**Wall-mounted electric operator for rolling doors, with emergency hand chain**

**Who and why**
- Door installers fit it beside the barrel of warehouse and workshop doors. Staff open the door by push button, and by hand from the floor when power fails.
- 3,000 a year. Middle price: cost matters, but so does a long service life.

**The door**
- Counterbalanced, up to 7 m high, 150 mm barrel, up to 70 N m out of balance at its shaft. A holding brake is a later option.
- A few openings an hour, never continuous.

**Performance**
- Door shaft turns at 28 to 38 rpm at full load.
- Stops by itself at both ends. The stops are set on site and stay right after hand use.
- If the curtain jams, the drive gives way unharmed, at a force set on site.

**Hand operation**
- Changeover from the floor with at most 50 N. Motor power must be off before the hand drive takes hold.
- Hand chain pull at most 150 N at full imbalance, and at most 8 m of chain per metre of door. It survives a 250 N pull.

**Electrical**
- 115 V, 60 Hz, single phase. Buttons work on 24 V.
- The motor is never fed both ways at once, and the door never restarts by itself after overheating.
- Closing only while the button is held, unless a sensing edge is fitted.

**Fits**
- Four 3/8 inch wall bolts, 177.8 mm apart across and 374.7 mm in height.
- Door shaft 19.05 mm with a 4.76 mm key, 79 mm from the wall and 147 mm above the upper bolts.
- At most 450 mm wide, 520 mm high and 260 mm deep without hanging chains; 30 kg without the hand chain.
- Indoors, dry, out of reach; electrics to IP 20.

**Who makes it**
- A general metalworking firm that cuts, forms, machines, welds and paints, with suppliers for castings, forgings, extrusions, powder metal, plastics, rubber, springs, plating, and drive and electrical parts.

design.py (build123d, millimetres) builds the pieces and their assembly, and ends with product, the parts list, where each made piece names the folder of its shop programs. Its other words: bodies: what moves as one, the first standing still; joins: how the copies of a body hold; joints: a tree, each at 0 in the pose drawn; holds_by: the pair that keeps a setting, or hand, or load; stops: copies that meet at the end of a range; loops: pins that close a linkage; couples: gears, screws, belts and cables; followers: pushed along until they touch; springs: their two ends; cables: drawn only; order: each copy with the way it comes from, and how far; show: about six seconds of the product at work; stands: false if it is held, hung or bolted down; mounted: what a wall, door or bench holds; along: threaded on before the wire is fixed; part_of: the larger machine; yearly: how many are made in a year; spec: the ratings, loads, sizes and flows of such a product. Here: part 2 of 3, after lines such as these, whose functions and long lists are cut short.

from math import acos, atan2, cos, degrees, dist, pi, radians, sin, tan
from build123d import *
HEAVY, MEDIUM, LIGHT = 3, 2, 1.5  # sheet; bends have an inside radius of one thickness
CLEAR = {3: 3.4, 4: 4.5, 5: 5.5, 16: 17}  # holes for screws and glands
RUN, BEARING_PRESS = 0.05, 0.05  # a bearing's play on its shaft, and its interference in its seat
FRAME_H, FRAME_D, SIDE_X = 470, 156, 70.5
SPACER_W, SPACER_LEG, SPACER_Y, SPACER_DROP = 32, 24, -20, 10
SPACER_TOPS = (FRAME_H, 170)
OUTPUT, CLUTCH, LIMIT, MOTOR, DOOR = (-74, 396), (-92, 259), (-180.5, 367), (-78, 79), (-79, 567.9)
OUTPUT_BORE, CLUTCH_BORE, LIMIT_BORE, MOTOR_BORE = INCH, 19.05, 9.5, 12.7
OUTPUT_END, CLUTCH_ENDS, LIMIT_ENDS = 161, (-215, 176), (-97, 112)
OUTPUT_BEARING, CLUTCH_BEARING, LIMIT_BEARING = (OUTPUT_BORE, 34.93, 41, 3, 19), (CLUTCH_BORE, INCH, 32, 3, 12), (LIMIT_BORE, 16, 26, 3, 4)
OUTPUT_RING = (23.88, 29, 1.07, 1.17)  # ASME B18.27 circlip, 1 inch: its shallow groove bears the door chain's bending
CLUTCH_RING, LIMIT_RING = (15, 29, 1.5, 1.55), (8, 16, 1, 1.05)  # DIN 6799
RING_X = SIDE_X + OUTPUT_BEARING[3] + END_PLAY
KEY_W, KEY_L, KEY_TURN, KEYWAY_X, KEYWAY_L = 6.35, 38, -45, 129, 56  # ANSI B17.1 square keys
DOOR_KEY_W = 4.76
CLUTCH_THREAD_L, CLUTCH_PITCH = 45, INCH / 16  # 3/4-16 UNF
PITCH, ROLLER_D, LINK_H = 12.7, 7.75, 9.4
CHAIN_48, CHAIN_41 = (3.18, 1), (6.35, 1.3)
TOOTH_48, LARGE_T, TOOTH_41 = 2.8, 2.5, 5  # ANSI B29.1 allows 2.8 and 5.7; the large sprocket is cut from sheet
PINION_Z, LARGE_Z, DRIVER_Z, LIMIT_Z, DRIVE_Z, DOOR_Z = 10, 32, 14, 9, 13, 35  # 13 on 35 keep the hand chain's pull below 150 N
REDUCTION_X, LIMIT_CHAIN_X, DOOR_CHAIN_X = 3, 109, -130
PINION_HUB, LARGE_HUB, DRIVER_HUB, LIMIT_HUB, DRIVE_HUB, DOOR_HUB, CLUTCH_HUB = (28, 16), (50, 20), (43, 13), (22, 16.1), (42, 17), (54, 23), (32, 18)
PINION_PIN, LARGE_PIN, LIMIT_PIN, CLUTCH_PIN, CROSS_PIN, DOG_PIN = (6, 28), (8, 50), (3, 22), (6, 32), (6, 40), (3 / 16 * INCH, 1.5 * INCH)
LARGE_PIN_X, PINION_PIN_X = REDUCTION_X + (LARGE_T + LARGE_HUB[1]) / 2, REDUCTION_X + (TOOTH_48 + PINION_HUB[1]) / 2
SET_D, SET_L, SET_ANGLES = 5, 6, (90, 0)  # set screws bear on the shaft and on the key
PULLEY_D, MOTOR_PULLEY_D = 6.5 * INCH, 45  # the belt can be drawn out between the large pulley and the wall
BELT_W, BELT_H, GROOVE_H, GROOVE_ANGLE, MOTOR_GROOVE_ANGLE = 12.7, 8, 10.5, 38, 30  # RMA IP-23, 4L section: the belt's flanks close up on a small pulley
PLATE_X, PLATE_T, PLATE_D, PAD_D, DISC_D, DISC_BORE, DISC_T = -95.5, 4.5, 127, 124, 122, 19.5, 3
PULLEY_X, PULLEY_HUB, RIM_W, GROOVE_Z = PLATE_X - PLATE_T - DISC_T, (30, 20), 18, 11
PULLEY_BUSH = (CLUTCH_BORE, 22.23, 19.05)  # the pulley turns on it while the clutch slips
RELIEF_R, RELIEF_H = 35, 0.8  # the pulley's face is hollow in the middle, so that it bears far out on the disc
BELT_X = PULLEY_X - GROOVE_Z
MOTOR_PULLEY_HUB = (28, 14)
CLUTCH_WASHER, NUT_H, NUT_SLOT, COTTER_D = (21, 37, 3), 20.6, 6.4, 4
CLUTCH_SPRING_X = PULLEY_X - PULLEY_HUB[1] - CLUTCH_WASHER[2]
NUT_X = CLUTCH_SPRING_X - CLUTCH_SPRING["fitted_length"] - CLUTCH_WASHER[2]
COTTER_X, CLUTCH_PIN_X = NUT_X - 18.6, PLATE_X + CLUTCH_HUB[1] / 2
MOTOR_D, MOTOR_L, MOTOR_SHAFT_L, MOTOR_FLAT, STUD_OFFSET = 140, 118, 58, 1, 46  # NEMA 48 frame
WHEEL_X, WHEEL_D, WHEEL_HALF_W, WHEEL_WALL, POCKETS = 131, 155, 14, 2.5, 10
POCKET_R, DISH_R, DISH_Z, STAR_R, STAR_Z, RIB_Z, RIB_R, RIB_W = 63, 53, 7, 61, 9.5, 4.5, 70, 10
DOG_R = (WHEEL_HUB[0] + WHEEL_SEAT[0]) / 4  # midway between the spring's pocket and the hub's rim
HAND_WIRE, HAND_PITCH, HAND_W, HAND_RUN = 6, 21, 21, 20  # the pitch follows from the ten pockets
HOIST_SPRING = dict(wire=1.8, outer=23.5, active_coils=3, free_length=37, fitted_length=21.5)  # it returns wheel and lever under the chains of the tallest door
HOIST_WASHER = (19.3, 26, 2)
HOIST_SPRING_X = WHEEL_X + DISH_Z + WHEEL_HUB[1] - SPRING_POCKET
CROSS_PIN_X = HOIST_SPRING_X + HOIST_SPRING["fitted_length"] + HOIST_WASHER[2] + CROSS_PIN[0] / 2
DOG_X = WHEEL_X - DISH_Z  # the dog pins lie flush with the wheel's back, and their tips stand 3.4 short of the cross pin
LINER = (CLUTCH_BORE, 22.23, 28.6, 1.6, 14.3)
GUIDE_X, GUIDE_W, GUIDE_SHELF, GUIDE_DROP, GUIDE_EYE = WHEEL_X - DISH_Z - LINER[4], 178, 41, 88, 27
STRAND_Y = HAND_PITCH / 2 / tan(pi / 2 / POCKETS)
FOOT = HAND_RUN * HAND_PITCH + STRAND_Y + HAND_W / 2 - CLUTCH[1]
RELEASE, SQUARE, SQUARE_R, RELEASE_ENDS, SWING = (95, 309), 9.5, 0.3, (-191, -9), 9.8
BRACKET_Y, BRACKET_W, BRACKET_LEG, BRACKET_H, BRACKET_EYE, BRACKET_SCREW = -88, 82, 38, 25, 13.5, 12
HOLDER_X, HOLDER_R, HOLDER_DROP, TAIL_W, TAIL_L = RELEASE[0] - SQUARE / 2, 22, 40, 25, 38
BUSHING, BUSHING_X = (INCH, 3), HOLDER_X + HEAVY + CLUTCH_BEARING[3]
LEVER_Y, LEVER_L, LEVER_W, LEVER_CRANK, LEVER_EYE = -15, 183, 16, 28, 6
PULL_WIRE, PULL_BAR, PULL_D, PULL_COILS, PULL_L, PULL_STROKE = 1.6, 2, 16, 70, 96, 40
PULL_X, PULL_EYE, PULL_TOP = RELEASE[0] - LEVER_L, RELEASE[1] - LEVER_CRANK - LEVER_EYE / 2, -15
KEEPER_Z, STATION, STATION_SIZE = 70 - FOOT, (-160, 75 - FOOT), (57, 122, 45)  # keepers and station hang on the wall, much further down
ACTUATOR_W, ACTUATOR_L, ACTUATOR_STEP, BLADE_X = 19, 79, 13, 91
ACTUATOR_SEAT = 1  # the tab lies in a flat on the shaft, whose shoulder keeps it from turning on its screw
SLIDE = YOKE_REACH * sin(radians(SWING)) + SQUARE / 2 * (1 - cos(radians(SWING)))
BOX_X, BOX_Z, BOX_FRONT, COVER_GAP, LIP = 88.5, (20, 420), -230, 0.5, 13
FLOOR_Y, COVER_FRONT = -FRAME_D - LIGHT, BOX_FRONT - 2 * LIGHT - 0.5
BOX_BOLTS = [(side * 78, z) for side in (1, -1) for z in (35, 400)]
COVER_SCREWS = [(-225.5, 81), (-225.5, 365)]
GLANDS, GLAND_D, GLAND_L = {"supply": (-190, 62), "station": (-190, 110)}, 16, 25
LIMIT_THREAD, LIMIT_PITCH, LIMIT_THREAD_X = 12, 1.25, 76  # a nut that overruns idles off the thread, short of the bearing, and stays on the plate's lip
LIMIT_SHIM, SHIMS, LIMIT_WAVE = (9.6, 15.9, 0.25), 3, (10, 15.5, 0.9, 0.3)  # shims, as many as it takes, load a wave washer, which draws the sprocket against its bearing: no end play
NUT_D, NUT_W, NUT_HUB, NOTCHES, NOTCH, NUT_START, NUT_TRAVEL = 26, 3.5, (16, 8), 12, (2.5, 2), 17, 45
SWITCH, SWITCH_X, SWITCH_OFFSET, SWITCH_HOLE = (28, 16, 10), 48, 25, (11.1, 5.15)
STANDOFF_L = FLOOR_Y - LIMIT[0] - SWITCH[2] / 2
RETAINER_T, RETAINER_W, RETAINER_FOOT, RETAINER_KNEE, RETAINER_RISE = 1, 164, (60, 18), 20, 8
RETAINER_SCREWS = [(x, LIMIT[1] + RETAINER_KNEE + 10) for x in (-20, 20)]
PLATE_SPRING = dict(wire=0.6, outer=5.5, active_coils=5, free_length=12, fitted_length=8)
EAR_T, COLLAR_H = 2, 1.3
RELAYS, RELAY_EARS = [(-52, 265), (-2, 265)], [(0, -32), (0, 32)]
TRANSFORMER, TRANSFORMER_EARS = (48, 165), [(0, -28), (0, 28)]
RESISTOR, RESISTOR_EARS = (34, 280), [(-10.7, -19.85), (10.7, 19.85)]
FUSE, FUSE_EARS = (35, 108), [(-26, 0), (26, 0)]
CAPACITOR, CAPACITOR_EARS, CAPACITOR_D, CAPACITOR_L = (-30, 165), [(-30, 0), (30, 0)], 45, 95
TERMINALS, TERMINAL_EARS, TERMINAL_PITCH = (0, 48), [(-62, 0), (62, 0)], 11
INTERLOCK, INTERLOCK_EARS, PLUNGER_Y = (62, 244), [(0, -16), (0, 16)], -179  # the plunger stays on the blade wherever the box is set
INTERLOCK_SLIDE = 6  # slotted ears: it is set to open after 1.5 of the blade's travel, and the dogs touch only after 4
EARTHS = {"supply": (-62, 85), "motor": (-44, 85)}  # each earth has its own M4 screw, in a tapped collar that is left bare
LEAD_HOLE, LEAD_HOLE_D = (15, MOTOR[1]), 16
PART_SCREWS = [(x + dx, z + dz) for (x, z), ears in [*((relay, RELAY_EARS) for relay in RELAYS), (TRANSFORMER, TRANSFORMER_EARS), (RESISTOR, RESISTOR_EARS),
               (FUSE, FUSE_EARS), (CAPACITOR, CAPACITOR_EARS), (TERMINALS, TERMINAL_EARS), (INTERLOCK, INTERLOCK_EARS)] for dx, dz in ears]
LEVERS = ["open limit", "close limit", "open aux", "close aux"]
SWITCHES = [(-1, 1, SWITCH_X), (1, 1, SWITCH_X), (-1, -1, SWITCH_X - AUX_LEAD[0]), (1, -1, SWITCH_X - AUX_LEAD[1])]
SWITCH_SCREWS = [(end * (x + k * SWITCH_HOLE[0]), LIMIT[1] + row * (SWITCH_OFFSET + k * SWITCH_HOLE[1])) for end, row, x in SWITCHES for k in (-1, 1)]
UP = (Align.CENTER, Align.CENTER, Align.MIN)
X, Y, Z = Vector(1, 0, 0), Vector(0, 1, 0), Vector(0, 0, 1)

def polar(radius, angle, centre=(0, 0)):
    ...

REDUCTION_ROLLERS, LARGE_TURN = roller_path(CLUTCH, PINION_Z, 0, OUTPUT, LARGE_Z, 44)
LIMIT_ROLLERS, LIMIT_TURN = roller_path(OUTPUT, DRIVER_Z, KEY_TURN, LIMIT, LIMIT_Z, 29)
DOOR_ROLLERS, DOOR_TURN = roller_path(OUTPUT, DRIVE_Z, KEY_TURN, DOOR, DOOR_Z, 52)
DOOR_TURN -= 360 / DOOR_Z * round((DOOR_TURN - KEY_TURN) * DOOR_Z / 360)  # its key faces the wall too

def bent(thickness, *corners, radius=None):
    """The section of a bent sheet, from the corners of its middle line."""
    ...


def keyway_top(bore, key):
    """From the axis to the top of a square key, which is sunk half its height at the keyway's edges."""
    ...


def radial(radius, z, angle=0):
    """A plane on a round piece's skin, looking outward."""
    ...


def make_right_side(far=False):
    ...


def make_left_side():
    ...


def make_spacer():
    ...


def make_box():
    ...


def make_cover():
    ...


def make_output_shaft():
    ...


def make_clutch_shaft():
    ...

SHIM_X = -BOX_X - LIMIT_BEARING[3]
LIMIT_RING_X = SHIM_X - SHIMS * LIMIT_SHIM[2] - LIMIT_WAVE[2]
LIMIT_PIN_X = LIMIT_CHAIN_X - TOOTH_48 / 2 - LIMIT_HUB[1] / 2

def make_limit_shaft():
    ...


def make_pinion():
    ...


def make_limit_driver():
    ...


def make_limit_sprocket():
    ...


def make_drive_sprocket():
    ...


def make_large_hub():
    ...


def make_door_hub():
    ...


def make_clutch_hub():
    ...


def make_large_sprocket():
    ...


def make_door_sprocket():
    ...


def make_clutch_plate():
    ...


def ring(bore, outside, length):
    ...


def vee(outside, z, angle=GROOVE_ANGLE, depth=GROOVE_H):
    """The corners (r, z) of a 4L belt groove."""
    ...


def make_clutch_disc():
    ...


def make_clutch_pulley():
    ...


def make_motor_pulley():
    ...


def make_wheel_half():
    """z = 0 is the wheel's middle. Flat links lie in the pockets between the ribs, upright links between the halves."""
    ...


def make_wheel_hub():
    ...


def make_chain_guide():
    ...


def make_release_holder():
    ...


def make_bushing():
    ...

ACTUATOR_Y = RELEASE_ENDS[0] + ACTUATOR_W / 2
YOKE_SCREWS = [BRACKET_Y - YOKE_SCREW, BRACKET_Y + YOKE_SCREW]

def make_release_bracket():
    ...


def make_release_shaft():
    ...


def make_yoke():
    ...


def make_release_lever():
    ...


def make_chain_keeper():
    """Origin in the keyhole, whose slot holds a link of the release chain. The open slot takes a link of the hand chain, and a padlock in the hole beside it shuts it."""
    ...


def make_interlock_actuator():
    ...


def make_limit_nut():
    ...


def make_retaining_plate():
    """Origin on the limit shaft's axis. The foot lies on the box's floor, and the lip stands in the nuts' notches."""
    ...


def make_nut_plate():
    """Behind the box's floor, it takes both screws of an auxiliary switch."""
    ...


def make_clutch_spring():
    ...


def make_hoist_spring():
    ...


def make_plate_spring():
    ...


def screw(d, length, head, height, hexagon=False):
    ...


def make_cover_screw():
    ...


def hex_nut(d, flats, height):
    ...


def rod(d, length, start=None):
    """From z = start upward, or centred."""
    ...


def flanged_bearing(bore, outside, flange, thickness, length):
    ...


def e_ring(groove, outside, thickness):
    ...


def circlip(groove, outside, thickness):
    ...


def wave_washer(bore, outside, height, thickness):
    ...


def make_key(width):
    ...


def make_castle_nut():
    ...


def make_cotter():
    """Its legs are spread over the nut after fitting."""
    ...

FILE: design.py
def make_pull_spring():
    """Hangs from z = 0. Each drawbar's closed loop takes a link of the chain, and its legs bear on the far end of the coils."""
    radius, length = PULL_D / 2 - PULL_WIRE - PULL_BAR / 2 + 0.3, (PULL_L + PULL_COILS) / 2
    with BuildPart() as spring:
        with Locations((0, 0, -PULL_L / 2)):
            Cylinder(PULL_D / 2, PULL_COILS)
            Hole(PULL_D / 2 - PULL_WIRE)
        for side, z in ((X, -length / 2), (Y, length / 2 - PULL_L)):
            with BuildSketch(Plane((0, 0, z), x_dir=side, z_dir=side.cross(Z)), mode=Mode.PRIVATE) as bar:
                SlotOverall(length - PULL_BAR, 2 * radius, rotation=90)
            with BuildSketch(Plane(side * radius + Z * z)):
                Circle(PULL_BAR / 2)
            sweep(path=bar.sketch.wire())
    return spring.part

def roller_chain(rollers, inside, leaf):
    """Built in the plane of its sprockets. With an odd number of links, one is an offset link."""
    with BuildPart() as chain:
        for outer in (0, 1):
            with BuildSketch(mode=Mode.PRIVATE) as plates:
                for a, b in list(zip(rollers, rollers[1:] + rollers[:1]))[outer::2]:
                    with Locations(a, b):
                        Circle(LINK_H / 2)
                    with Locations(Location((a + b) / 2, degrees(atan2(b.Y - a.Y, b.X - a.X)))):
                        Rectangle(PITCH, 0.7 * LINK_H)
            for side in (-1, 1):
                extrude([Pos(0, 0, side * (inside / 2 + outer * leaf)) * face for face in plates.faces()], amount=side * leaf, dir=Z)
        with Locations(*rollers):
            Cylinder(ROLLER_D / 2, inside)
            Cylinder(1.8, inside + 4 * leaf + 1.4)
    return chain.part


def make_hand_chain():
    """An endless loop that hangs from the wheel, in the wheel's plane."""
    centre_line = SlotOverall(HAND_PITCH + HAND_WIRE, HAND_W - HAND_WIRE, rotation=90).wire()
    with BuildPart() as link:
        with BuildSketch(Plane((HAND_W / 2 - HAND_WIRE / 2, 0, 0), z_dir=Y)):
            Circle(HAND_WIRE / 2)
        sweep(path=centre_line)
    half = [Rot(0, 0, k * 180 / POCKETS) * Pos(STRAND_Y, 0) for k in range(POCKETS + 1)] + [Pos(-STRAND_Y, -k * HAND_PITCH) * Rot(0, 0, 180) for k in range(1, HAND_RUN)]
    places = half + [Pos(0, -HAND_RUN * HAND_PITCH) * Rot(0, 0, 180) * place for place in half]
    return Compound([place * Rot(0, 90 * (k % 2 == 0), 0) * link.part.solid() for k, place in enumerate(places)])


def make_belt():
    big, small, span = PULLEY_D / 2, MOTOR_PULLEY_D / 2, dist(CLUTCH, MOTOR)
    line, lean = degrees(atan2(MOTOR[1] - CLUTCH[1], MOTOR[0] - CLUTCH[0])), degrees(acos((big - small) / span))
    with BuildPart() as belt:
        with BuildLine():
            upper = CenterArc(CLUTCH, big, line + lean, 360 - 2 * lean)
            lower = CenterArc(MOTOR, small, line - lean, 2 * lean)
            Line(upper @ 1, lower @ 0)
            Line(lower @ 1, upper @ 0)
        with BuildSketch(Plane(CLUTCH, x_dir=polar(1, line + lean), z_dir=polar(1, line + lean + 90))):
            Polygon(*vee(PULLEY_D, 0, depth=BELT_H), align=None)
        sweep()
        with BuildSketch(Plane(MOTOR, x_dir=polar(1, line - lean), z_dir=polar(1, line - lean - 90))):  # it bulges in the tight bend
            Polygon(*vee(MOTOR_PULLEY_D, 0, MOTOR_GROOVE_ANGLE, BELT_H), align=None)
        revolve(axis=Axis(MOTOR, Z), revolution_arc=2 * lean)
    return belt.part


STUDS = [(i * STUD_OFFSET, k * STUD_OFFSET) for i in (-1, 1) for k in (-1, 1)]


def make_motor():
    """The mounting face is z = 0, with the studs and the shaft toward -z."""
    with BuildPart() as motor:
        Cylinder(MOTOR_D / 2, MOTOR_L, align=UP)
        fillet(motor.edges().sort_by(Axis.Z)[-1], 6)
        with BuildSketch(Plane.XY.offset(MOTOR_L)):  # vents
            with PolarLocations(48, 12):
                RectangleRounded(22, 11, 2)
        extrude(amount=-2, mode=Mode.SUBTRACT)
        with Locations(*[(x, y, -12) for x, y in STUDS]):
            Cylinder(2.5, 12, align=UP)
        Cylinder(MOTOR_BORE / 2, 30, align=UP, mode=Mode.SUBTRACT)
    return motor.part


def make_motor_shaft():
    with BuildPart() as shaft:
        with Locations((0, 0, -MOTOR_SHAFT_L)):
            Cylinder((MOTOR_BORE - RUN) / 2, MOTOR_SHAFT_L + 30, align=UP)
            with Locations((MOTOR_BORE / 2 - MOTOR_FLAT, 0)):
                Box(MOTOR_BORE, MOTOR_BORE, MOTOR_SHAFT_L - 12, align=(Align.MIN, Align.CENTER, Align.MIN), mode=Mode.SUBTRACT)
    return shaft.part


def make_door_shaft():
    """The end of the door's own shaft, about the middle of its sprocket."""
    with BuildPart() as shaft:
        with Locations((0, 0, -40)):
            Cylinder((CLUTCH_BORE - RUN) / 2, 124, align=UP)
        with BuildSketch(radial(keyway_top(CLUTCH_BORE, DOOR_KEY_W) - DOOR_KEY_W, 7)):
            SlotOverall(KEY_L, DOOR_KEY_W)
        extrude(amount=DOOR_KEY_W, mode=Mode.SUBTRACT)
        with Locations(shaft.faces().sort_by(Axis.Z)[-1].center()):
            Box(1, 14, 3, mode=Mode.SUBTRACT)
    return shaft.part


def unit(size, ears, tabs, slide=0):
    """An electrical part that stands on z = 0, with mounting ears, slotted if it slides, and 6.3 mm quick-connect tabs on top."""
    with BuildPart() as part:
        Box(*size, align=UP)
        with BuildSketch():
            SlotCenterPoint((0, 0), ears[0], 9 + slide)
            with Locations(*ears):
                SlotOverall(CLEAR[3] + slide, CLEAR[3], mode=Mode.SUBTRACT) if slide else Circle(CLEAR[3] / 2, mode=Mode.SUBTRACT)
        extrude(amount=EAR_T)
        with Locations(*[(x, y, size[2]) for x, y in tabs]):
            Box(6.3, 0.8, TAB_H, align=UP)
    return part.part


TAB_H = 7
RELAY_SIZE, TRANSFORMER_SIZE, RESISTOR_SIZE, FUSE_SIZE, TERMINAL_SIZE, INTERLOCK_SIZE = (36, 36, 48), (48, 42, 40), (14, 50, 15), (42, 14, 16), (114, 22, 14), (22, 20, 30)
RELAY_TABS = {**{f"{pole} {name}": (x, y) for pole, x in zip("BCA", (-11, 0, 11)) for name, y in (("nc", 13), ("no", 6), ("com", -3))}, "coil 1": (-11, -12), "coil 2": (11, -12)}
TRANSFORMER_TABS = {"line 1": (-10, -15), "line 2": (10, -15), "low 1": (-10, 15), "low 2": (10, 15)}
RESISTOR_TABS, FUSE_TABS = {"1": (0, -21), "2": (0, 21)}, {"1": (-16, 0), "2": (16, 0)}
TERMINAL_TABS = {name: ((k - 4.5) * TERMINAL_PITCH, 6) for k, name in enumerate("L1 L2 12 11 10 7 4 3 2 1".split())}
INTERLOCK_TABS = {"com": (-4, -5), "no": (-4, 5)}
CAPACITOR_TABS = {"1": (-8, -CAPACITOR_L / 2), "2": (8, -CAPACITOR_L / 2)}
SWITCH_TABS = {"com": (-8, -SWITCH[1] / 2 - 3), "nc": (-SWITCH[0] / 2 - TAB_H, 2), "no": (-SWITCH[0] / 2 - TAB_H, -4)}  # V3: NC is the tab nearest the lever


def make_terminal_block():
    with BuildPart() as block:
        add(unit(TERMINAL_SIZE, TERMINAL_EARS, TERMINAL_TABS.values()))
        with Locations(*[(x, -5, TERMINAL_SIZE[2]) for x, y in TERMINAL_TABS.values()]):  # screws for the site's wiring
            Cylinder(3.5, 2.5, align=UP)
        with Locations((0, 0, TERMINAL_SIZE[2])):
            with GridLocations(TERMINAL_PITCH, 0, 11, 1):
                Box(1.5, TERMINAL_SIZE[1], 5, align=UP)
    return block.part


def make_capacitor():
    with BuildPart() as can:
        with Locations(Plane.XZ):
            Cylinder(CAPACITOR_D / 2, CAPACITOR_L)
        with Locations(*CAPACITOR_TABS.values()):
            Box(6.3, 2 * TAB_H, 0.8)
    return can.part


def make_capacitor_clamp():
    r, (x, _) = CAPACITOR_D / 2, CAPACITOR_EARS[1]
    with BuildPart() as clamp:
        with BuildSketch(Plane.XZ):
            with Locations((0, 0)):
                SlotCenterToCenter(2 * r, 2 * r + 1.6, rotation=90)
            Rectangle(2 * x + 9, 2 * EAR_T)
            SlotCenterToCenter(2 * r, 2 * r, rotation=90, mode=Mode.SUBTRACT)
            split(bisect_by=Plane.XZ, keep=Keep.BOTTOM)
        extrude(amount=6, both=True)
        with Locations(*CAPACITOR_EARS):
            Hole(CLEAR[3] / 2)
    return clamp.part


def make_interlock():
    with BuildPart() as switch:
        add(unit(INTERLOCK_SIZE, INTERLOCK_EARS, INTERLOCK_TABS.values(), INTERLOCK_SLIDE))
        with Locations(Plane((INTERLOCK_SIZE[0] / 2, 0, FLOOR_Y - PLUNGER_Y), z_dir=X)):
            Hole(3.05, 14)
    return switch.part

def make_limit_switch():
    """V3 pattern: x points to the shaft's end, and y to the shaft. The common tab is cranked, so that all receptacles go on from the box's middle."""
    with BuildPart() as switch:
        Box(*SWITCH)
        with Locations(SWITCH_TABS["nc"], SWITCH_TABS["no"]):
            Box(TAB_H, 0.8, 6.3, align=(Align.MIN, Align.CENTER, Align.CENTER))
        with BuildSketch():
            add(bent(0.8, SWITCH_TABS["com"], (3, SWITCH_TABS["com"][1]), (3, 0)))
        extrude(amount=3.15, both=True)
        with Locations(*[(k * SWITCH_HOLE[0], -k * SWITCH_HOLE[1]) for k in (-1, 1)]):
            Hole(1.6)
    return switch.part


LEVER_ROOT, LEVER_LIFT = (-8, SWITCH[1] / 2), 8  # a nut presses the lever down by this angle, and the switch trips half way


def make_switch_lever():
    """The nut climbs the ramp, and holds the switch for as long as it lies on the land."""
    land = SWITCH_OFFSET - NUT_D / 2 - LEVER_ROOT[1] - 0.25
    with BuildPart() as lever:
        with BuildSketch(Plane(LEVER_ROOT).rotated((0, 0, LEVER_LIFT))):
            add(bent(0.5, (0, 0), (0, land - 2), (19, land - 2), (23, land), (40, land)))
        extrude(amount=2.5, both=True)
    return lever.part


def make_grommet():
    with BuildPart() as grommet:
        Cylinder(LEAD_HOLE_D / 2 + 2, LIGHT + 4)
        Cylinder(LEAD_HOLE_D / 2 + 2, LIGHT, mode=Mode.SUBTRACT)
        Cylinder(LEAD_HOLE_D / 2, LIGHT)
        Hole(5)
    return grommet.part


def make_gland():
    with BuildPart() as gland:
        add(screw(GLAND_D, 8, 19, 3.5, True))
        Cylinder(10.6, GLAND_L, align=UP)
        fillet(gland.edges().sort_by(Axis.Z)[-1], 3)
        Hole(5)
    return gland.part


def make_station():
    with BuildPart() as station:
        Box(*STATION_SIZE, align=UP)
        fillet(station.edges().filter_by(Axis.Z), 5)
        with Locations((0, 0, STATION_SIZE[2])):
            with GridLocations(0, 35, 1, 3):
                Cylinder(11, 6, align=UP)
    return station.part


# ---------------------------------------------------------------- places
def spot(x, y, z):
    return [x, y, z + FOOT]


def at(x, y, z, way=Z, side=None):
    return Plane(spot(x, y, z), x_dir=side, z_dir=way).location


def on(axis, x, turn=0, way=1):
    """A round piece on one of the axes, with its z along x or against it."""
    return at(x, *axis, X * way, Y) * Rot(0, 0, way * turn)


def floor(x, z, lift=0):
    """On the inside of the box's floor."""
    return at(x, FLOOR_Y - lift, z, -Y, X)


def set_screws(place, bore, key, z):
    return [place * radial(r + SET_L, z, angle).location for r, angle in zip(((bore - RUN) / 2, keyway_top(bore, key)), SET_ANGLES)]


FRAME = at(0, 0, 0, Z, X)
CHAIN_PLANE = (0, 0)
SWITCH_PLACES = [at(end * x, LIMIT[0], LIMIT[1] + row * SWITCH_OFFSET, Y * end * row, X * end) for end, row, x in SWITCHES]

if __name__ == "__main__":
    release = lambda y: at(RELEASE[0], y, RELEASE[1], Z, X)
    driver, drive, door = on(OUTPUT, LIMIT_CHAIN_X, KEY_TURN), on(OUTPUT, DOOR_CHAIN_X, KEY_TURN, -1), on(DOOR, DOOR_CHAIN_X, DOOR_TURN)
    spacer, output_bearing, clutch_bearing, limit_bearing = make_spacer(), flanged_bearing(*OUTPUT_BEARING), flanged_bearing(*CLUTCH_BEARING), flanged_bearing(*LIMIT_BEARING)
    bolt, washer, lock_nut = screw(5, 16, 8, 3.5, True), ring(5.3, 10, 1), hex_nut(5, 8, 6.2)
    m4, m3, set_screw = screw(4, 10, 8, 3.1), screw(3, 5, 5.6, 2.4), rod(SET_D, SET_L, -SET_L)
    wheel_half, limit_nut, limit_switch, switch_lever, key = make_wheel_half(), make_limit_nut(), make_limit_switch(), make_switch_lever(), make_key(KEY_W)
    spacer_ends = [(k, top - SPACER_DROP) for top in SPACER_TOPS for k in (1, -1)]
    assembly = Compound(children=[
        FRAME * make_right_side(),  # Right side-1
        FRAME * make_left_side(),  # Left side-1
        *[at(0, SPACER_Y, top, Z, X) * spacer for top in SPACER_TOPS],  # Spacer
        *[at(k * SIDE_X, SPACER_Y, z, X * k) * washer for k, z in spacer_ends],  # Frame washer
        *[at(k * (SIDE_X + 1), SPACER_Y, z, X * k) * bolt for k, z in spacer_ends],  # Frame bolt
        *[at(k * (SIDE_X - 2 * HEAVY), SPACER_Y, z, X * -k, Y) * lock_nut for k, z in spacer_ends],  # Lock nut
        *[on(OUTPUT, k * SIDE_X, way=k) * output_bearing for k in (1, -1)],  # Output bearing
        *[on(CLUTCH, k * SIDE_X, way=k) * clutch_bearing for k in (1, -1)],  # Clutch bearing
        on(OUTPUT, 0, KEY_TURN) * make_output_shaft(),  # Output shaft-1
        *[on(OUTPUT, k * RING_X, KEY_TURN, k) * circlip(*OUTPUT_RING[:3]) for k in (1, -1)],  # Output circlip
        on(OUTPUT, REDUCTION_X) * make_large_hub(),  # Large hub-1
        on(OUTPUT, REDUCTION_X, LARGE_TURN) * make_large_sprocket(),  # Large sprocket-1
        at(LARGE_PIN_X, *OUTPUT, Y) * rod(*LARGE_PIN),  # Large pin-1
        driver * make_limit_driver(),  # Limit driver-1
        drive * make_drive_sprocket(),  # Drive sprocket-1
        *[on(OUTPUT, x, KEY_TURN) * radial(keyway_top(OUTPUT_BORE, KEY_W), 0).location * key for x in (KEYWAY_X - (KEYWAY_L - KEY_L) / 2, (KEY_L - KEYWAY_L) / 2 - KEYWAY_X)],  # Key
        *[place * set_screw for place in set_screws(driver, OUTPUT_BORE, KEY_W, (TOOTH_48 + DRIVER_HUB[1]) / 2) + set_screws(drive, OUTPUT_BORE, KEY_W, (TOOTH_41 + DRIVE_HUB[1]) / 2)],  # Set screw, thread lock
        door * make_door_shaft(),  # Door shaft-1
        door * make_door_hub(),  # Door hub-1
        door * make_door_sprocket(),  # Door sprocket-1
        door * radial(keyway_top(CLUTCH_BORE, DOOR_KEY_W), 7).location * make_key(DOOR_KEY_W),  # Door key-1
        *[place * set_screw for place in set_screws(door, CLUTCH_BORE, DOOR_KEY_W, (TOOTH_41 + DOOR_HUB[1]) / 2)],  # Set screw, thread lock
        on(CHAIN_PLANE, REDUCTION_X) * roller_chain(REDUCTION_ROLLERS, *CHAIN_48),  # Reduction chain-1
        on(CHAIN_PLANE, LIMIT_CHAIN_X) * roller_chain(LIMIT_ROLLERS, *CHAIN_48),  # Limit chain-1
        on(CHAIN_PLANE, DOOR_CHAIN_X) * roller_chain(DOOR_ROLLERS, *CHAIN_41),  # Door chain-1
        on(CLUTCH, 0) * make_clutch_shaft(),  # Clutch shaft-1
        *[on(CLUTCH, k * RING_X, 90, k) * e_ring(*CLUTCH_RING[:3]) for k in (1, -1)],  # Clutch E-ring
        on(CLUTCH, REDUCTION_X) * make_pinion(),  # Pinion-1
        at(PINION_PIN_X, *CLUTCH, Y) * rod(*PINION_PIN),  # Pinion pin-1
        on(CLUTCH, PLATE_X - PLATE_T / 2) * make_clutch_hub(),  # Clutch hub-1
        on(CLUTCH, PLATE_X - PLATE_T / 2) * make_clutch_plate(),  # Clutch plate-1
        at(CLUTCH_PIN_X, *CLUTCH, Y) * rod(*CLUTCH_PIN),  # Clutch pin-1
        on(CLUTCH, PULLEY_X) * make_clutch_disc(),  # Clutch disc-1
        on(CLUTCH, PULLEY_X, way=-1) * make_clutch_pulley(),  # Clutch pulley-1
        on(CLUTCH, PULLEY_X - RELIEF_H, way=-1) * ring(PULLEY_BUSH[0], PULLEY_BUSH[1] + BEARING_PRESS, PULLEY_BUSH[2]),  # Pulley bush-1
        on(CLUTCH, NUT_X + CLUTCH_WASHER[2]) * make_clutch_spring(),  # Clutch spring-1
        *[on(CLUTCH, x) * ring(*CLUTCH_WASHER) for x in (CLUTCH_SPRING_X, NUT_X)],  # Clutch washer
        on(CLUTCH, NUT_X, way=-1) * make_castle_nut(),  # Castle nut-1
        at(COTTER_X, *CLUTCH, -Y, Z) * make_cotter(),  # Cotter pin-1
        on(MOTOR, HEAVY - SIDE_X) * make_motor(),  # Motor-1
        on(MOTOR, HEAVY - SIDE_X) * make_motor_shaft(),  # Motor shaft-1
        *[on(MOTOR, -SIDE_X, way=-1) * Pos(stud) * washer for stud in STUDS],  # Frame washer
        *[on(MOTOR, -SIDE_X - 1, way=-1) * Pos(stud) * lock_nut for stud in STUDS],  # Lock nut
        on(MOTOR, BELT_X) * make_motor_pulley(),  # Motor pulley-1
        on(MOTOR, BELT_X) * radial(MOTOR_BORE / 2 - MOTOR_FLAT + SET_L, (RIM_W + MOTOR_PULLEY_HUB[1]) / 2).location * set_screw,  # Set screw, thread lock-7
        on(CHAIN_PLANE, BELT_X) * make_belt(),  # Belt-1
        release(BRACKET_Y) * make_release_bracket(),  # Release bracket-1
        *[at(SIDE_X + HEAVY, BRACKET_Y + k * BRACKET_SCREW, RELEASE[1], X) * bolt for k in (-1, 1)],  # Frame bolt
        *[at(SIDE_X - HEAVY, BRACKET_Y + k * BRACKET_SCREW, RELEASE[1], -X) * lock_nut for k in (-1, 1)],  # Lock nut
        release(0) * make_release_shaft(),  # Release shaft-1
        release(BRACKET_Y) * make_yoke(),  # Yoke-1
        release(LEVER_Y) * make_release_lever(),  # Release lever-1
        release(ACTUATOR_Y) * make_interlock_actuator(),  # Interlock actuator-1
        at(RELEASE[0] + SQUARE / 2 - ACTUATOR_SEAT + MEDIUM, ACTUATOR_Y, RELEASE[1], X) * m4,  # Release screw, thread lock-1
        *[at(HOLDER_X - HEAVY, y, RELEASE[1], -X) * m4 for y in YOKE_SCREWS],  # Release screw, thread lock
        at(PULL_X, LEVER_Y, PULL_TOP, Z, X) * make_pull_spring(),  # Pull spring-1
        *[at(k * PULL_X, LEVER_Y, KEEPER_Z, Z, X) * make_chain_keeper() for k in (1, -1)],  # Chain keeper
        at(HOLDER_X, *CLUTCH, Z, X) * make_release_holder(),  # Release holder-1
        on(CLUTCH, HOLDER_X + HEAVY) * clutch_bearing,  # Clutch bearing-3
        on(CLUTCH, BUSHING_X) * make_bushing(),  # Bushing-1
        on(CLUTCH, GUIDE_X, way=-1) * flanged_bearing(*LINER),  # Guide liner-1
        at(GUIDE_X, *CLUTCH, Z, X) * make_chain_guide(),  # Chain guide-1
        *[on(CLUTCH, WHEEL_X, 90, k) * wheel_half for k in (1, -1)],  # Wheel half
        on(CLUTCH, WHEEL_X + DISH_Z, 90) * make_wheel_hub(),  # Wheel hub-1
        *[on(CLUTCH, DOG_X) * Pos(0, k * DOG_R) * rod(*DOG_PIN, 0) for k in (1, -1)],  # Dog pin
        on(CLUTCH, WHEEL_X) * make_hand_chain(),  # Hand chain-1
        on(CLUTCH, HOIST_SPRING_X) * make_hoist_spring(),  # Hoist spring-1
        on(CLUTCH, HOIST_SPRING_X + HOIST_SPRING["fitted_length"]) * ring(*HOIST_WASHER),  # Hoist washer-1
        at(CROSS_PIN_X, *CLUTCH, Y) * rod(*CROSS_PIN),  # Cross pin-1
        FRAME * make_box(),  # Box-1
        *[at(x, HEAVY - FRAME_D, z, Y, Z) * bolt for x, z in BOX_BOLTS],  # Frame bolt
        *[floor(x, z) * washer for x, z in BOX_BOLTS],  # Frame washer
        *[floor(x, z, 1) * lock_nut for x, z in BOX_BOLTS],  # Lock nut
        FRAME * make_cover(),  # Cover-1
        *[at(k * (BOX_X + COVER_GAP + LIGHT), y, z, X * k) * make_cover_screw() for k in (1, -1) for y, z in COVER_SCREWS],  # Cover screw
        *[on(LIMIT, k * BOX_X, way=k) * limit_bearing for k in (1, -1)],  # Limit bearing
        on(LIMIT, 0, LIMIT_TURN) * make_limit_shaft(),  # Limit shaft-1
        on(LIMIT, LIMIT_RING_X, -90, -1) * e_ring(*LIMIT_RING[:3]),  # Limit E-ring-1
        *[on(LIMIT, SHIM_X - k * LIMIT_SHIM[2] - LIMIT_WAVE[2] * (k > 0), way=-1) * ring(*LIMIT_SHIM) for k in range(SHIMS)],  # Limit shim
        on(LIMIT, SHIM_X - LIMIT_SHIM[2], way=-1) * wave_washer(*LIMIT_WAVE),  # Wave washer-1
        on(LIMIT, LIMIT_CHAIN_X, LIMIT_TURN, -1) * make_limit_sprocket(),  # Limit sprocket-1
        on(LIMIT, LIMIT_PIN_X, LIMIT_TURN) * radial(0, 0).location * rod(*LIMIT_PIN),  # Limit pin-1
        *[on(LIMIT, k * NUT_START) * limit_nut for k in (-1, 1)],  # Limit nut
        at(0, *LIMIT, Z, X) * make_retaining_plate(),  # Retaining plate-1
        *[at(x, -FRAME_D, z, Y) * screw(3, 16, 5.6, 2.4) for x, z in RETAINER_SCREWS],  # Plate screw
        *[floor(x, z, RETAINER_T) * make_plate_spring() for x, z in RETAINER_SCREWS],  # Plate spring
        *[floor(x, z, RETAINER_T + PLATE_SPRING["fitted_length"]) * hex_nut(3, 5.5, 4) for x, z in RETAINER_SCREWS],  # Plate nut
        *[place * limit_switch for place in SWITCH_PLACES],  # Limit switch
        *[place * switch_lever for place in SWITCH_PLACES],  # Switch lever
        *[floor(x, z) * ring(3.2, 6, STANDOFF_L) for x, z in SWITCH_SCREWS],  # Standoff
        *[floor(x, z, STANDOFF_L + SWITCH[2]) * screw(3, 35, 5.6, 2.4) for x, z in SWITCH_SCREWS],  # Switch screw, nylon patch
        *[at(end * x, -FRAME_D, LIMIT[1] - SWITCH_OFFSET, Y, (end * SWITCH_HOLE[0], 0, -SWITCH_HOLE[1])) * make_nut_plate() for end, _, x in SWITCHES[2:]],  # Nut plate
        *[floor(*place) * unit(RELAY_SIZE, RELAY_EARS, RELAY_TABS.values()) for place in RELAYS],  # Relay

        floor(*TRANSFORMER) * unit(TRANSFORMER_SIZE, TRANSFORMER_EARS, TRANSFORMER_TABS.values()),  # Transformer-1
        floor(*RESISTOR) * unit(RESISTOR_SIZE, RESISTOR_EARS, RESISTOR_TABS.values()),  # Resistor-1
        floor(*FUSE) * unit(FUSE_SIZE, FUSE_EARS, FUSE_TABS.values()),  # Fuse block-1
        floor(*CAPACITOR, CAPACITOR_D / 2) * make_capacitor(),  # Capacitor-1
        floor(*CAPACITOR) * make_capacitor_clamp(),  # Capacitor clamp-1
        floor(*TERMINALS) * make_terminal_block(),  # Terminal block-1
        floor(*INTERLOCK) * make_interlock(),  # Interlock switch-1
        at(BLADE_X, PLUNGER_Y, INTERLOCK[1], X) * rod(6, 28, -28),  # Interlock plunger-1
        *[floor(x, z, EAR_T) * m3 for x, z in PART_SCREWS],  # Part screw, nylon patch
        *[floor(*place) * ring(4.3, 8, 0.8) for place in EARTHS.values()],  # Earth washer
        *[floor(*place, 0.8) * screw(4, 8, 8, 3.1) for place in EARTHS.values()],  # Earth screw
        floor(*LEAD_HOLE, -LIGHT / 2) * make_grommet(),  # Grommet-1
        *[at(-BOX_X, *place, -X) * make_gland() for place in GLANDS.values()],  # Gland
        *[at(LIGHT - BOX_X, *place, X) * hex_nut(GLAND_D, 22, 5) for place in GLANDS.values()],  # Gland nut
        at(STATION[0], 0, STATION[1], -Y, X) * make_station(),  # Button station-1
    ])


# ---------------------------------------------------------------- wiring
# The station's OPEN and CLOSE buttons join core 3 to 1 and 2, and STOP parts it from 4. A sensing edge on the door goes to terminals 3 and 10.
def tabs(name, place, spots, height):
    return {f"{name} {tab}": [(place * Pos(x, y, height)).position] for tab, (x, y) in spots.items()}


def wire(start, end, colour):
    """From tab to tab, rising to a level under the cover. Leads from outside first pass their gland or grommet."""
    a, b = TABS[start], TABS[end][::-1]
    way = Vector(b[0].X - a[-1].X, 0, b[0].Z - a[-1].Z)
    level = min(a[-1].Y, b[0].Y) - 8 if way.length < 45 else BOX_FRONT + 7
    over = [(Vector(p.X, level, p.Z) + way.normalized() * k * min(8, way.length / 3), way.normalized()) for p, k in ((a[-1], 1), (b[0], -1))]
    points = [(p, X if start.split()[0] in GLANDS else -Y) for p in a] + over + [(p, Y) for p in b]
    return {"d": 2, "finish": colour + " plastic", "through": [["frame", list(p), list(d)] for p, d in points]}


def sheath(cable, end, way):
    return {"d": 8, "finish": "grey plastic", "through": [["frame", spot(-BOX_X - GLAND_L, *GLANDS[cable]), [-1, 0, 0]], ["frame", end, list(way)]]}


TABS = {
    **tabs("open relay", floor(*RELAYS[0]), RELAY_TABS, RELAY_SIZE[2] + TAB_H),
    **tabs("close relay", floor(*RELAYS[1]), RELAY_TABS, RELAY_SIZE[2] + TAB_H),
    **tabs("transformer", floor(*TRANSFORMER), TRANSFORMER_TABS, TRANSFORMER_SIZE[2] + TAB_H),
    **tabs("resistor", floor(*RESISTOR), RESISTOR_TABS, RESISTOR_SIZE[2] + TAB_H),
    **tabs("fuse", floor(*FUSE), FUSE_TABS, FUSE_SIZE[2] + TAB_H),
    **tabs("capacitor", floor(*CAPACITOR) * Pos(0, -TAB_H / 2), CAPACITOR_TABS, CAPACITOR_D / 2 + 0.4),
    **tabs("terminal", floor(*TERMINALS), TERMINAL_TABS, TERMINAL_SIZE[2] + TAB_H),
    **tabs("terminal screw", floor(*TERMINALS) * Pos(0, -11), TERMINAL_TABS, TERMINAL_SIZE[2] + 2.5),
    **tabs("interlock", floor(*INTERLOCK), INTERLOCK_TABS, INTERLOCK_SIZE[2] + TAB_H),
    **tabs("earth screw", floor(0, 0), EARTHS, 3.9),
    **{tab: p for name, place in zip(LEVERS, SWITCH_PLACES) for tab, p in tabs(name, place, SWITCH_TABS, 0).items()},
    **{f"motor {name}": [Vector(spot(LEAD_HOLE[0] + dx, y, LEAD_HOLE[1] + dz)) for y in (MOTOR[0] - MOTOR_D / 2, FLOOR_Y - 6)]
       for name, dx, dz in (("earth", -3.3, 0), ("red", -1.1, 0), ("common", 1.1, 0), ("yellow", 3.3, 0), ("brown", 0, 2))},
    **{f"{cable} {core}": [Vector(spot(x, *polar(1.6, 90 * k, GLANDS[cable]))) for x in (-BOX_X - GLAND_L, 8 - BOX_X)]
       for cable, cores in (("supply", ("live", "neutral", "earth")), ("station", "1234")) for k, core in enumerate(cores)},
}
WIRES = [
    ("supply live", "terminal screw L2", "black"), ("supply neutral", "terminal screw L1", "white"), ("supply earth", "earth screw supply", "green"), ("motor earth", "earth screw motor", "green"),
    ("terminal L2", "fuse 1", "black"), *[(f"station {n}", f"terminal screw {n}", "grey") for n in "1234"],
    # motor: the open relay feeds the red winding, or at rest the close relay, which feeds the yellow one
    ("motor common", "terminal L1", "black"), ("fuse 2", "open relay A com", "black"), ("open relay A no", "capacitor 1", "red"), ("motor red", "capacitor 1", "red"),
    ("open relay A nc", "close relay B com", "white"), ("close relay B no", "resistor 2", "blue"), ("motor yellow", "resistor 2", "yellow"), ("resistor 1", "capacitor 2", "yellow"),
    # 24 V through the hoist's interlock. The transformer returns through the motor's protector: when that opens the relays drop, and nothing restarts as it cools
    ("motor brown", "transformer line 1", "brown"), ("fuse 2", "transformer line 2", "black"),
    ("transformer low 2", "interlock com", "yellow"), ("interlock no", "terminal 4", "yellow"), ("transformer low 1", "terminal 11", "yellow"),
    # relay coils through their limits, and the holding contacts
    ("terminal 1", "open relay coil 1", "orange"), ("open relay coil 2", "open limit nc", "orange"), ("open limit com", "terminal 11", "white"),
    ("terminal 2", "close relay coil 1", "purple"), ("close relay coil 2", "close limit nc", "purple"), ("close limit com", "open limit com", "white"),
    ("terminal 3", "open relay B com", "brown"), ("open relay B no", "open relay coil 1", "orange"), ("open relay B nc", "terminal 12", "blue"),
    ("terminal 12", "close relay A com", "blue"), ("close relay A no", "terminal 12", "red"),
    # Sensing edge and single button. As shipped the red lead is parked on 12: CLOSE must be held, and the single button only opens.
    # Where an edge is fitted it goes on terminal 2: the close relay then holds itself, and a press of the single button closes a fully open door.
    ("terminal 10", "close aux nc", "grey"), ("close aux com", "terminal 1", "grey"),
    ("terminal 7", "open aux com", "yellow"), ("open aux nc", "close aux com", "orange"), ("open aux no", "close relay A no", "purple"),
]


def made(material, finish, **more):
    return {"material": material, "finish": finish, **more}


def bought(name, finish="zinc steel", material="steel", **more):
    return {"bought": name, "finish": finish, "material": material, **more}


def copies(name, *numbers):
    return [f"{name}-{n}" for n in numbers]


def thread(d, pitch, start, end, male=True):
    return {"male": male, "d": d, "pitch": pitch, "from": start, "to": end}


PAINT, ZINC = "#b4b8bd paint", "zinc steel"
MADE = {
    **dict.fromkeys(("Right side", "Left side", "Spacer", "Box", "Cover"), made("steel DC01", PAINT)),
    **dict.fromkeys(("Release bracket", "Interlock actuator", "Release holder", "Chain guide", "Chain keeper", "Retaining plate", "Nut plate"), made("steel DC01", ZINC)),
    **dict.fromkeys(("Large sprocket", "Large hub", "Door sprocket", "Door hub", "Clutch plate", "Clutch hub", "Release shaft", "Release lever", "Yoke"), made("structural steel S355", ZINC)),
    **dict.fromkeys(("Pinion", "Limit driver", "Limit sprocket", "Drive sprocket", "Wheel hub"), made("sintered steel", "steel")),
    "Output shaft": made("steel C45", "steel"),
    "Clutch shaft": made("steel C45", "steel", threads=[thread(CLUTCH_BORE - RUN, CLUTCH_PITCH, [0, 0, CLUTCH_ENDS[0]], [0, 0, CLUTCH_ENDS[0] + CLUTCH_THREAD_L])]),
    "Limit shaft": made("free-cutting steel 11SMnPb30", "steel", threads=[thread(LIMIT_THREAD, LIMIT_PITCH, [0, 0, -LIMIT_THREAD_X], [0, 0, LIMIT_THREAD_X])]),
    "Limit nut": made("acetal (POM)", "white plastic", threads=[thread(LIMIT_THREAD, LIMIT_PITCH, [0, 0, -NUT_HUB[1] / 2], [0, 0, NUT_HUB[1] / 2], male=False)]),
    "Bushing": made("mild steel S235", ZINC),
    "Motor pulley": made("free-cutting steel 11SMnPb30", ZINC),
    "Clutch pulley": made("aluminium A380", "aluminium"),
    "Wheel half": made("aluminium A380", "aluminium"),
    "Clutch disc": made("bakelite", "#5a4632 plastic"),
    **dict.fromkeys(("Clutch spring", "Hoist spring", "Plate spring"), made("spring steel", "steel")),
}
MOTOR_NAME = "reversible PSC motor 115 V 60 Hz 373 W 1000 rpm, NEMA 48, with overload protector and a control lead behind it"
SWITCH_NAME, INTERLOCK_NAME = "V3 lever microswitch SPDT 250 V 10 A", "plunger switch SPDT 250 V 10 A, 7 mm stroke"
SET_SCREW, RELEASE_SCREW, SWITCH_SCREW, PART_SCREW = "Set screw, thread lock", "Release screw, thread lock", "Switch screw, nylon patch", "Part screw, nylon patch"
BOUGHT = {
    **{name: {"bought": size} for name, size in {
        "Frame bolt": "ISO4017 M5x16", "Frame washer": "ISO7089 M5", "Lock nut": "ISO7040 M5", SET_SCREW: "ISO4026 M5x6", "Clutch washer": "ISO7089 M20",
        RELEASE_SCREW: "ISO7045 M4x10", "Limit E-ring": "DIN6799 8", "Plate screw": "ISO7045 M3x16", "Plate nut": "ISO10511 M3",
        SWITCH_SCREW: "ISO7045 M3x35", PART_SCREW: "ISO7045 M3x5", "Earth screw": "ISO7045 M4x8", "Gland": "GLAND M16"}.items()},
    **{name: bought(f"oiled sintered flanged bush {b[0]:g} x {b[1]:g} x {b[3] + b[4]:g}", "bronze", "sintered bronze")
       for name, b in (("Output bearing", OUTPUT_BEARING), ("Clutch bearing", CLUTCH_BEARING), ("Limit bearing", LIMIT_BEARING), ("Guide liner", LINER))},
    **{name: bought(f"spring pin ISO 8752 {d} x {length}", "blackened steel", "spring steel") for name, (d, length) in (
        ("Large pin", LARGE_PIN), ("Pinion pin", PINION_PIN), ("Clutch pin", CLUTCH_PIN), ("Cross pin", CROSS_PIN), ("Limit pin", LIMIT_PIN))},
    "Dog pin": bought("spring pin 3/16 x 1-1/2 inch", "blackened steel", "spring steel"),
    "Pulley bush": bought("oiled sintered bush 3/4 x 7/8 x 3/4 inch", "bronze", "sintered bronze"),
    "Cover screw": bought("slotted hex washer head tapping screw no. 8 x 3/8 inch", threads=[thread(4.2, -1.4, [0, 0, 0], [0, 0, -9.5])]),
    "Limit shim": bought("arbor shim 3/8 x 5/8 x 0.010 inch", "steel", "spring steel"),
    "Wave washer": bought("single-wave spring washer 10 x 15.5 x 0.3, free height 1.5, 20 N at 0.9", "steel", "spring steel", flexible=True),
    "Output circlip": bought("external circlip for a 1 inch shaft", "blackened steel", "spring steel"),
    "Clutch E-ring": bought("E-clip DIN 6799 15", material="spring steel"),
    "Key": bought("square key 1/4 x 1-1/2 inch, round ends", "steel"),
    "Door key": bought("square key 3/16 x 1-1/2 inch, round ends", "steel"),
    "Door shaft": bought("the door's 3/4 inch shaft", "steel"),  # it belongs to the door, and only its end is drawn
    "Reduction chain": bought("roller chain no. 48, 44 pitches", "steel"),
    "Limit chain": bought("roller chain no. 48, 29 pitches", "steel"),
    "Door chain": bought("roller chain no. 41, 52 pitches", "steel"),
    "Hand chain": bought("endless hand chain 6 x 21"),
    "Belt": bought("cogged V-belt 4L280", "black rubber", "rubber"),
    "Castle nut": bought("castle nut 3/4-16 UNF", threads=[thread(CLUTCH_BORE - RUN, CLUTCH_PITCH, [0, 0, 0], [0, 0, NUT_H - NUT_SLOT], male=False)]),
    "Cotter pin": bought("cotter pin 5/32 x 1-1/2 inch", set=True),
    "Hoist washer": bought("machinery bushing washer 3/4 x 1 inch"),
    "Pull spring": bought("drawbar spring 1.6 x 16 x 96, 1.5 N/mm, solid at 60 N, safe to 400 N", material="spring steel"),
    "Motor": bought(MOTOR_NAME, "black paint", grams=7000, threads=[thread(5, 0.8, [x, y, 0], [x, y, -12]) for x, y in STUDS]),
    "Motor shaft": bought(MOTOR_NAME, "steel"),
    "Limit switch": bought(SWITCH_NAME, "black plastic", "PBT-GF30 V0", grams=7),
    "Switch lever": bought(SWITCH_NAME, "steel", "stainless steel 304"),
    "Standoff": bought("nylon spacer 3.2 x 6 x 18", "white plastic", "PA6"),
    "Relay": bought("flange relay 3PDT, coil 24 V AC, contacts 250 V 13 A", "#d9c79a plastic", "PC V0", grams=85),
    "Transformer": bought("class 2 control transformer 115 V to 24 V 10 VA, with thermal fuse", "#33363a paint", grams=320),
    "Resistor": bought("aluminium-housed power resistor 2 ohm 50 W", "aluminium", "aluminium", grams=32),
    "Fuse block": bought("fuse block with a 6.3 x 32 time-lag fuse 250 V 10 A", "black plastic", "PBT-GF30 V0", grams=15),
    "Capacitor": bought("motor capacitor 70 uF 250 V AC", "aluminium", "aluminium", grams=130),
    "Capacitor clamp": bought("capacitor saddle clip 45"),
    "Terminal block": bought("barrier terminal block, 10 poles, 300 V 20 A", "black plastic", "PBT-GF30 V0", grams=80),
    "Interlock switch": bought(INTERLOCK_NAME, "black plastic", "PBT-GF30 V0", grams=20),
    "Interlock plunger": bought(INTERLOCK_NAME, "white plastic", "acetal (POM)"),
    "Grommet": bought("rubber grommet for a 16 hole", "black rubber", "rubber"),
    "Gland nut": bought("gland lock nut M16 x 1.5", "black plastic", "PA6", threads=[thread(GLAND_D, 1.5, [0, 0, 0], [0, 0, 5], male=False)]),
    "Earth washer": bought("serrated lock washer DIN 6798 A 4.3", material="spring steel"),
    "Button station": bought("push-button station OPEN, CLOSE, STOP, 24 V, NEMA 1", "grey paint", grams=300),
}


def hinge(name, axis, x, on="frame", **more):
    return {"name": name, "type": "hinge", "on": on, "moves": name, "at": spot(x, *axis), "axis": [1, 0, 0], **more}


def slide(name, place, travel, **more):
    return {"name": name, "type": "slide", "on": "frame", "moves": name, "at": spot(*place), "axis": [1, 0, 0], "range": travel, **more}


def put(what, way=None, travel=30, **more):
    return {"put": [what] if isinstance(what, str) else what, **({"from": list(way), "travel": travel} if way else {}), **more}


def group(name, way, travel, *steps):
    return [{"group": name, "steps": list(steps)}, put("@" + name, way, travel)]


def outward(angle):
    return Vector(0, *polar(1, angle))


def all_of(name, count):
    return copies(name, *range(1, count + 1))


BELT_RATIO = (MOTOR_PULLEY_D - 3.8) / (PULLEY_D - 3.8)  # at the belt's pitch line
MOTOR_RUN = round(NUT_TRAVEL / LIMIT_PITCH * 360 * LIMIT_Z / DRIVER_Z * LARGE_Z / PINION_Z / BELT_RATIO)
DOG_LASH = 70  # the wheel turns so far before its dogs meet the cross pin
RETAINER_PIVOT = (FLOOR_Y - 2 * RETAINER_T, LIMIT[1] + RETAINER_KNEE + 0.1)

product = {
    "name": "Jackshaft door operator with chain hoist",
    "yearly": 3000,
    "pieces": {**{name: {"folder": name.lower().replace(" ", "_"), **piece} for name, piece in MADE.items()}, **BOUGHT},
    "stands": False,
    "mounted": ["Right side-1", "Left side-1", *all_of("Chain keeper", 2), "Button station-1"],  # the frame hangs out of reach, as its chains and belt have no guard
    "part_of": "rolling door",
    "bodies": {
        "frame": ["Right side-1"],
        "motor": ["Motor shaft-1", "Motor pulley-1", *copies(SET_SCREW, 7)],
        "clutch": ["Clutch shaft-1", *all_of("Clutch E-ring", 2), "Pinion-1", "Pinion pin-1", "Clutch hub-1", "Clutch plate-1", "Clutch pin-1", "Clutch disc-1",
                   "Clutch washer-2", "Castle nut-1", "Cotter pin-1", "Hoist washer-1", "Cross pin-1"],  # disc and washers go round by friction alone
        "slip": ["Clutch pulley-1", "Pulley bush-1", "Clutch washer-1"],
        "output": ["Output shaft-1", *all_of("Output circlip", 2), "Large hub-1", "Large sprocket-1", "Large pin-1", "Limit driver-1", "Drive sprocket-1", *all_of("Key", 2), *all_of(SET_SCREW, 4)],
        "door": ["Door shaft-1", "Door hub-1", "Door sprocket-1", "Door key-1", *copies(SET_SCREW, 5, 6)],
        "limit": ["Limit shaft-1", "Limit E-ring-1", *all_of("Limit shim", SHIMS), "Wave washer-1", "Limit sprocket-1", "Limit pin-1"],
        "open nut": ["Limit nut-1"],
        "close nut": ["Limit nut-2"],
        **{name: [f"Switch lever-{n}"] for n, name in enumerate(LEVERS, 1)},
        "retainer": ["Retaining plate-1"],
        "release": ["Release shaft-1", "Yoke-1", "Release lever-1", "Interlock actuator-1", *all_of(RELEASE_SCREW, 3)],
        "pull": ["Pull spring-1"],
        "interlock": ["Interlock plunger-1"],
        # bushing and guide only bear on the holder, and the hand chain runs round with the wheel
        "slider": ["Release holder-1", "Clutch bearing-3", "Bushing-1", "Guide liner-1", "Chain guide-1", "Hand chain-1"],
        "wheel": [*all_of("Wheel half", 2), "Wheel hub-1", *all_of("Dog pin", 2)],
    },
    "joins": [
        *[[f"{bearing} bearing-{n}", side, "press"] for bearing in ("Output", "Clutch") for n, side in ((1, "Right side-1"), (2, "Left side-1"))],
        *[[copy, "Box-1", "press"] for copy in all_of("Limit bearing", 2)],
        ["Grommet-1", "Box-1", "snap"], ["Release lever-1", "Release shaft-1", "weld"], ["Pulley bush-1", "Clutch pulley-1", "press"],
        ["Clutch bearing-3", "Release holder-1", "press"], ["Guide liner-1", "Chain guide-1", "press"], ["Hand chain-1", "Chain guide-1", "linked"],
        *[[f"{name} {disc}-1", f"{name} hub-1", "weld"] for name, disc in (("Large", "sprocket"), ("Door", "sprocket"), ("Clutch", "plate"))],  # MIG fillet round the hub
        *[[f"{pin} pin-1", copy + "-1", "press"] for pin, *parts in (("Large", "Large hub", "Output shaft"), ("Pinion", "Pinion", "Clutch shaft"), ("Clutch", "Clutch hub", "Clutch shaft"),
                                                                    ("Limit", "Limit sprocket", "Limit shaft"), ("Cross", "Clutch shaft")) for copy in parts],
        *[[copy, other, "press"] for copy in all_of("Wheel half", 2) for other in ("Wheel hub-1", *all_of("Dog pin", 2))], *[[pin, "Wheel hub-1", "press"] for pin in all_of("Dog pin", 2)],
        *[[copy, copy.split()[0] + " shaft-1", "snap"] for copy in (*all_of("Output circlip", 2), *all_of("Clutch E-ring", 2), "Limit E-ring-1")],
        ["Capacitor-1", "Capacitor clamp-1", "clamp"],
        ["Cotter pin-1", "Castle nut-1", "stake"],  # its legs are bent apart
    ],

    "joints": [
        hinge("motor", MOTOR, -SIDE_X, range=[-MOTOR_RUN, MOTOR_RUN]),  # the limit switches end its run: 43 turns of the output as the nuts stand, and up to 56 when they are reset
        hinge("clutch", CLUTCH, 0), hinge("slip", CLUTCH, PULLEY_X, on="clutch", holds_by=["Clutch disc-1", "Clutch pulley-1"]),
        hinge("output", OUTPUT, 0), hinge("limit", LIMIT, 0), hinge("door", DOOR, DOOR_CHAIN_X, hosted=True),
        slide("open nut", (-NUT_START, *LIMIT), [-NUT_TRAVEL, NUT_TRAVEL]), slide("close nut", (NUT_START, *LIMIT), [-NUT_TRAVEL, NUT_TRAVEL]),
        *[{"name": name, "type": "hinge", "on": "frame", "moves": name, "at": list((place * Pos(LEVER_ROOT)).position), "axis": list(-place.z_axis.direction), "range": [0, LEVER_LIFT + 1]}
          for name, place in zip(LEVERS, SWITCH_PLACES)],
        hinge("retainer", RETAINER_PIVOT, 0, range=[0, RETAINER_RISE]),  # it rocks on its knee, without a pin
        {"name": "release", "type": "hinge", "on": "frame", "moves": "release", "at": spot(RELEASE[0], BRACKET_Y, RELEASE[1]), "axis": [0, -1, 0], "range": [0, SWING]},
        {"name": "pull", "type": "cord", "on": "release", "moves": "pull", "at": spot(PULL_X, LEVER_Y, PULL_EYE), "axis": [0, 0, -1], "range": [0, PULL_STROKE],
         "holds_by": "hand"},
        slide("interlock", (BLADE_X, PLUNGER_Y, INTERLOCK[1]), [-3, 4]),  # the contact opens at 1.5, and 3 of overtravel are left at rest
        {**hinge("slider", CLUTCH, BUSHING_X, on="clutch"), "type": "turn-slide", "range": {"slide": [0, SLIDE]}},
        hinge("wheel", CLUTCH, WHEEL_X, on="slider"),  # it idles on the clutch shaft, and only bears on the slider
    ],
    "stops": [{"joint": "release", "at": angle, "between": ["Release lever-1", "Left side-1"]} for angle in (0, SWING)]
             + [{"joint": "retainer", "at": angle, "between": ["Retaining plate-1", "Box-1"]} for angle in (0, RETAINER_RISE)],
    "loops": [{"between": ["frame", "slider"], "type": "slot", "at": spot(SIDE_X, CLUTCH[0], CLUTCH[1] - HOLDER_DROP + HEAVY / 2), "axis": [0, 0, 1], "along": [1, 0, 0]}],  # the holder's tail
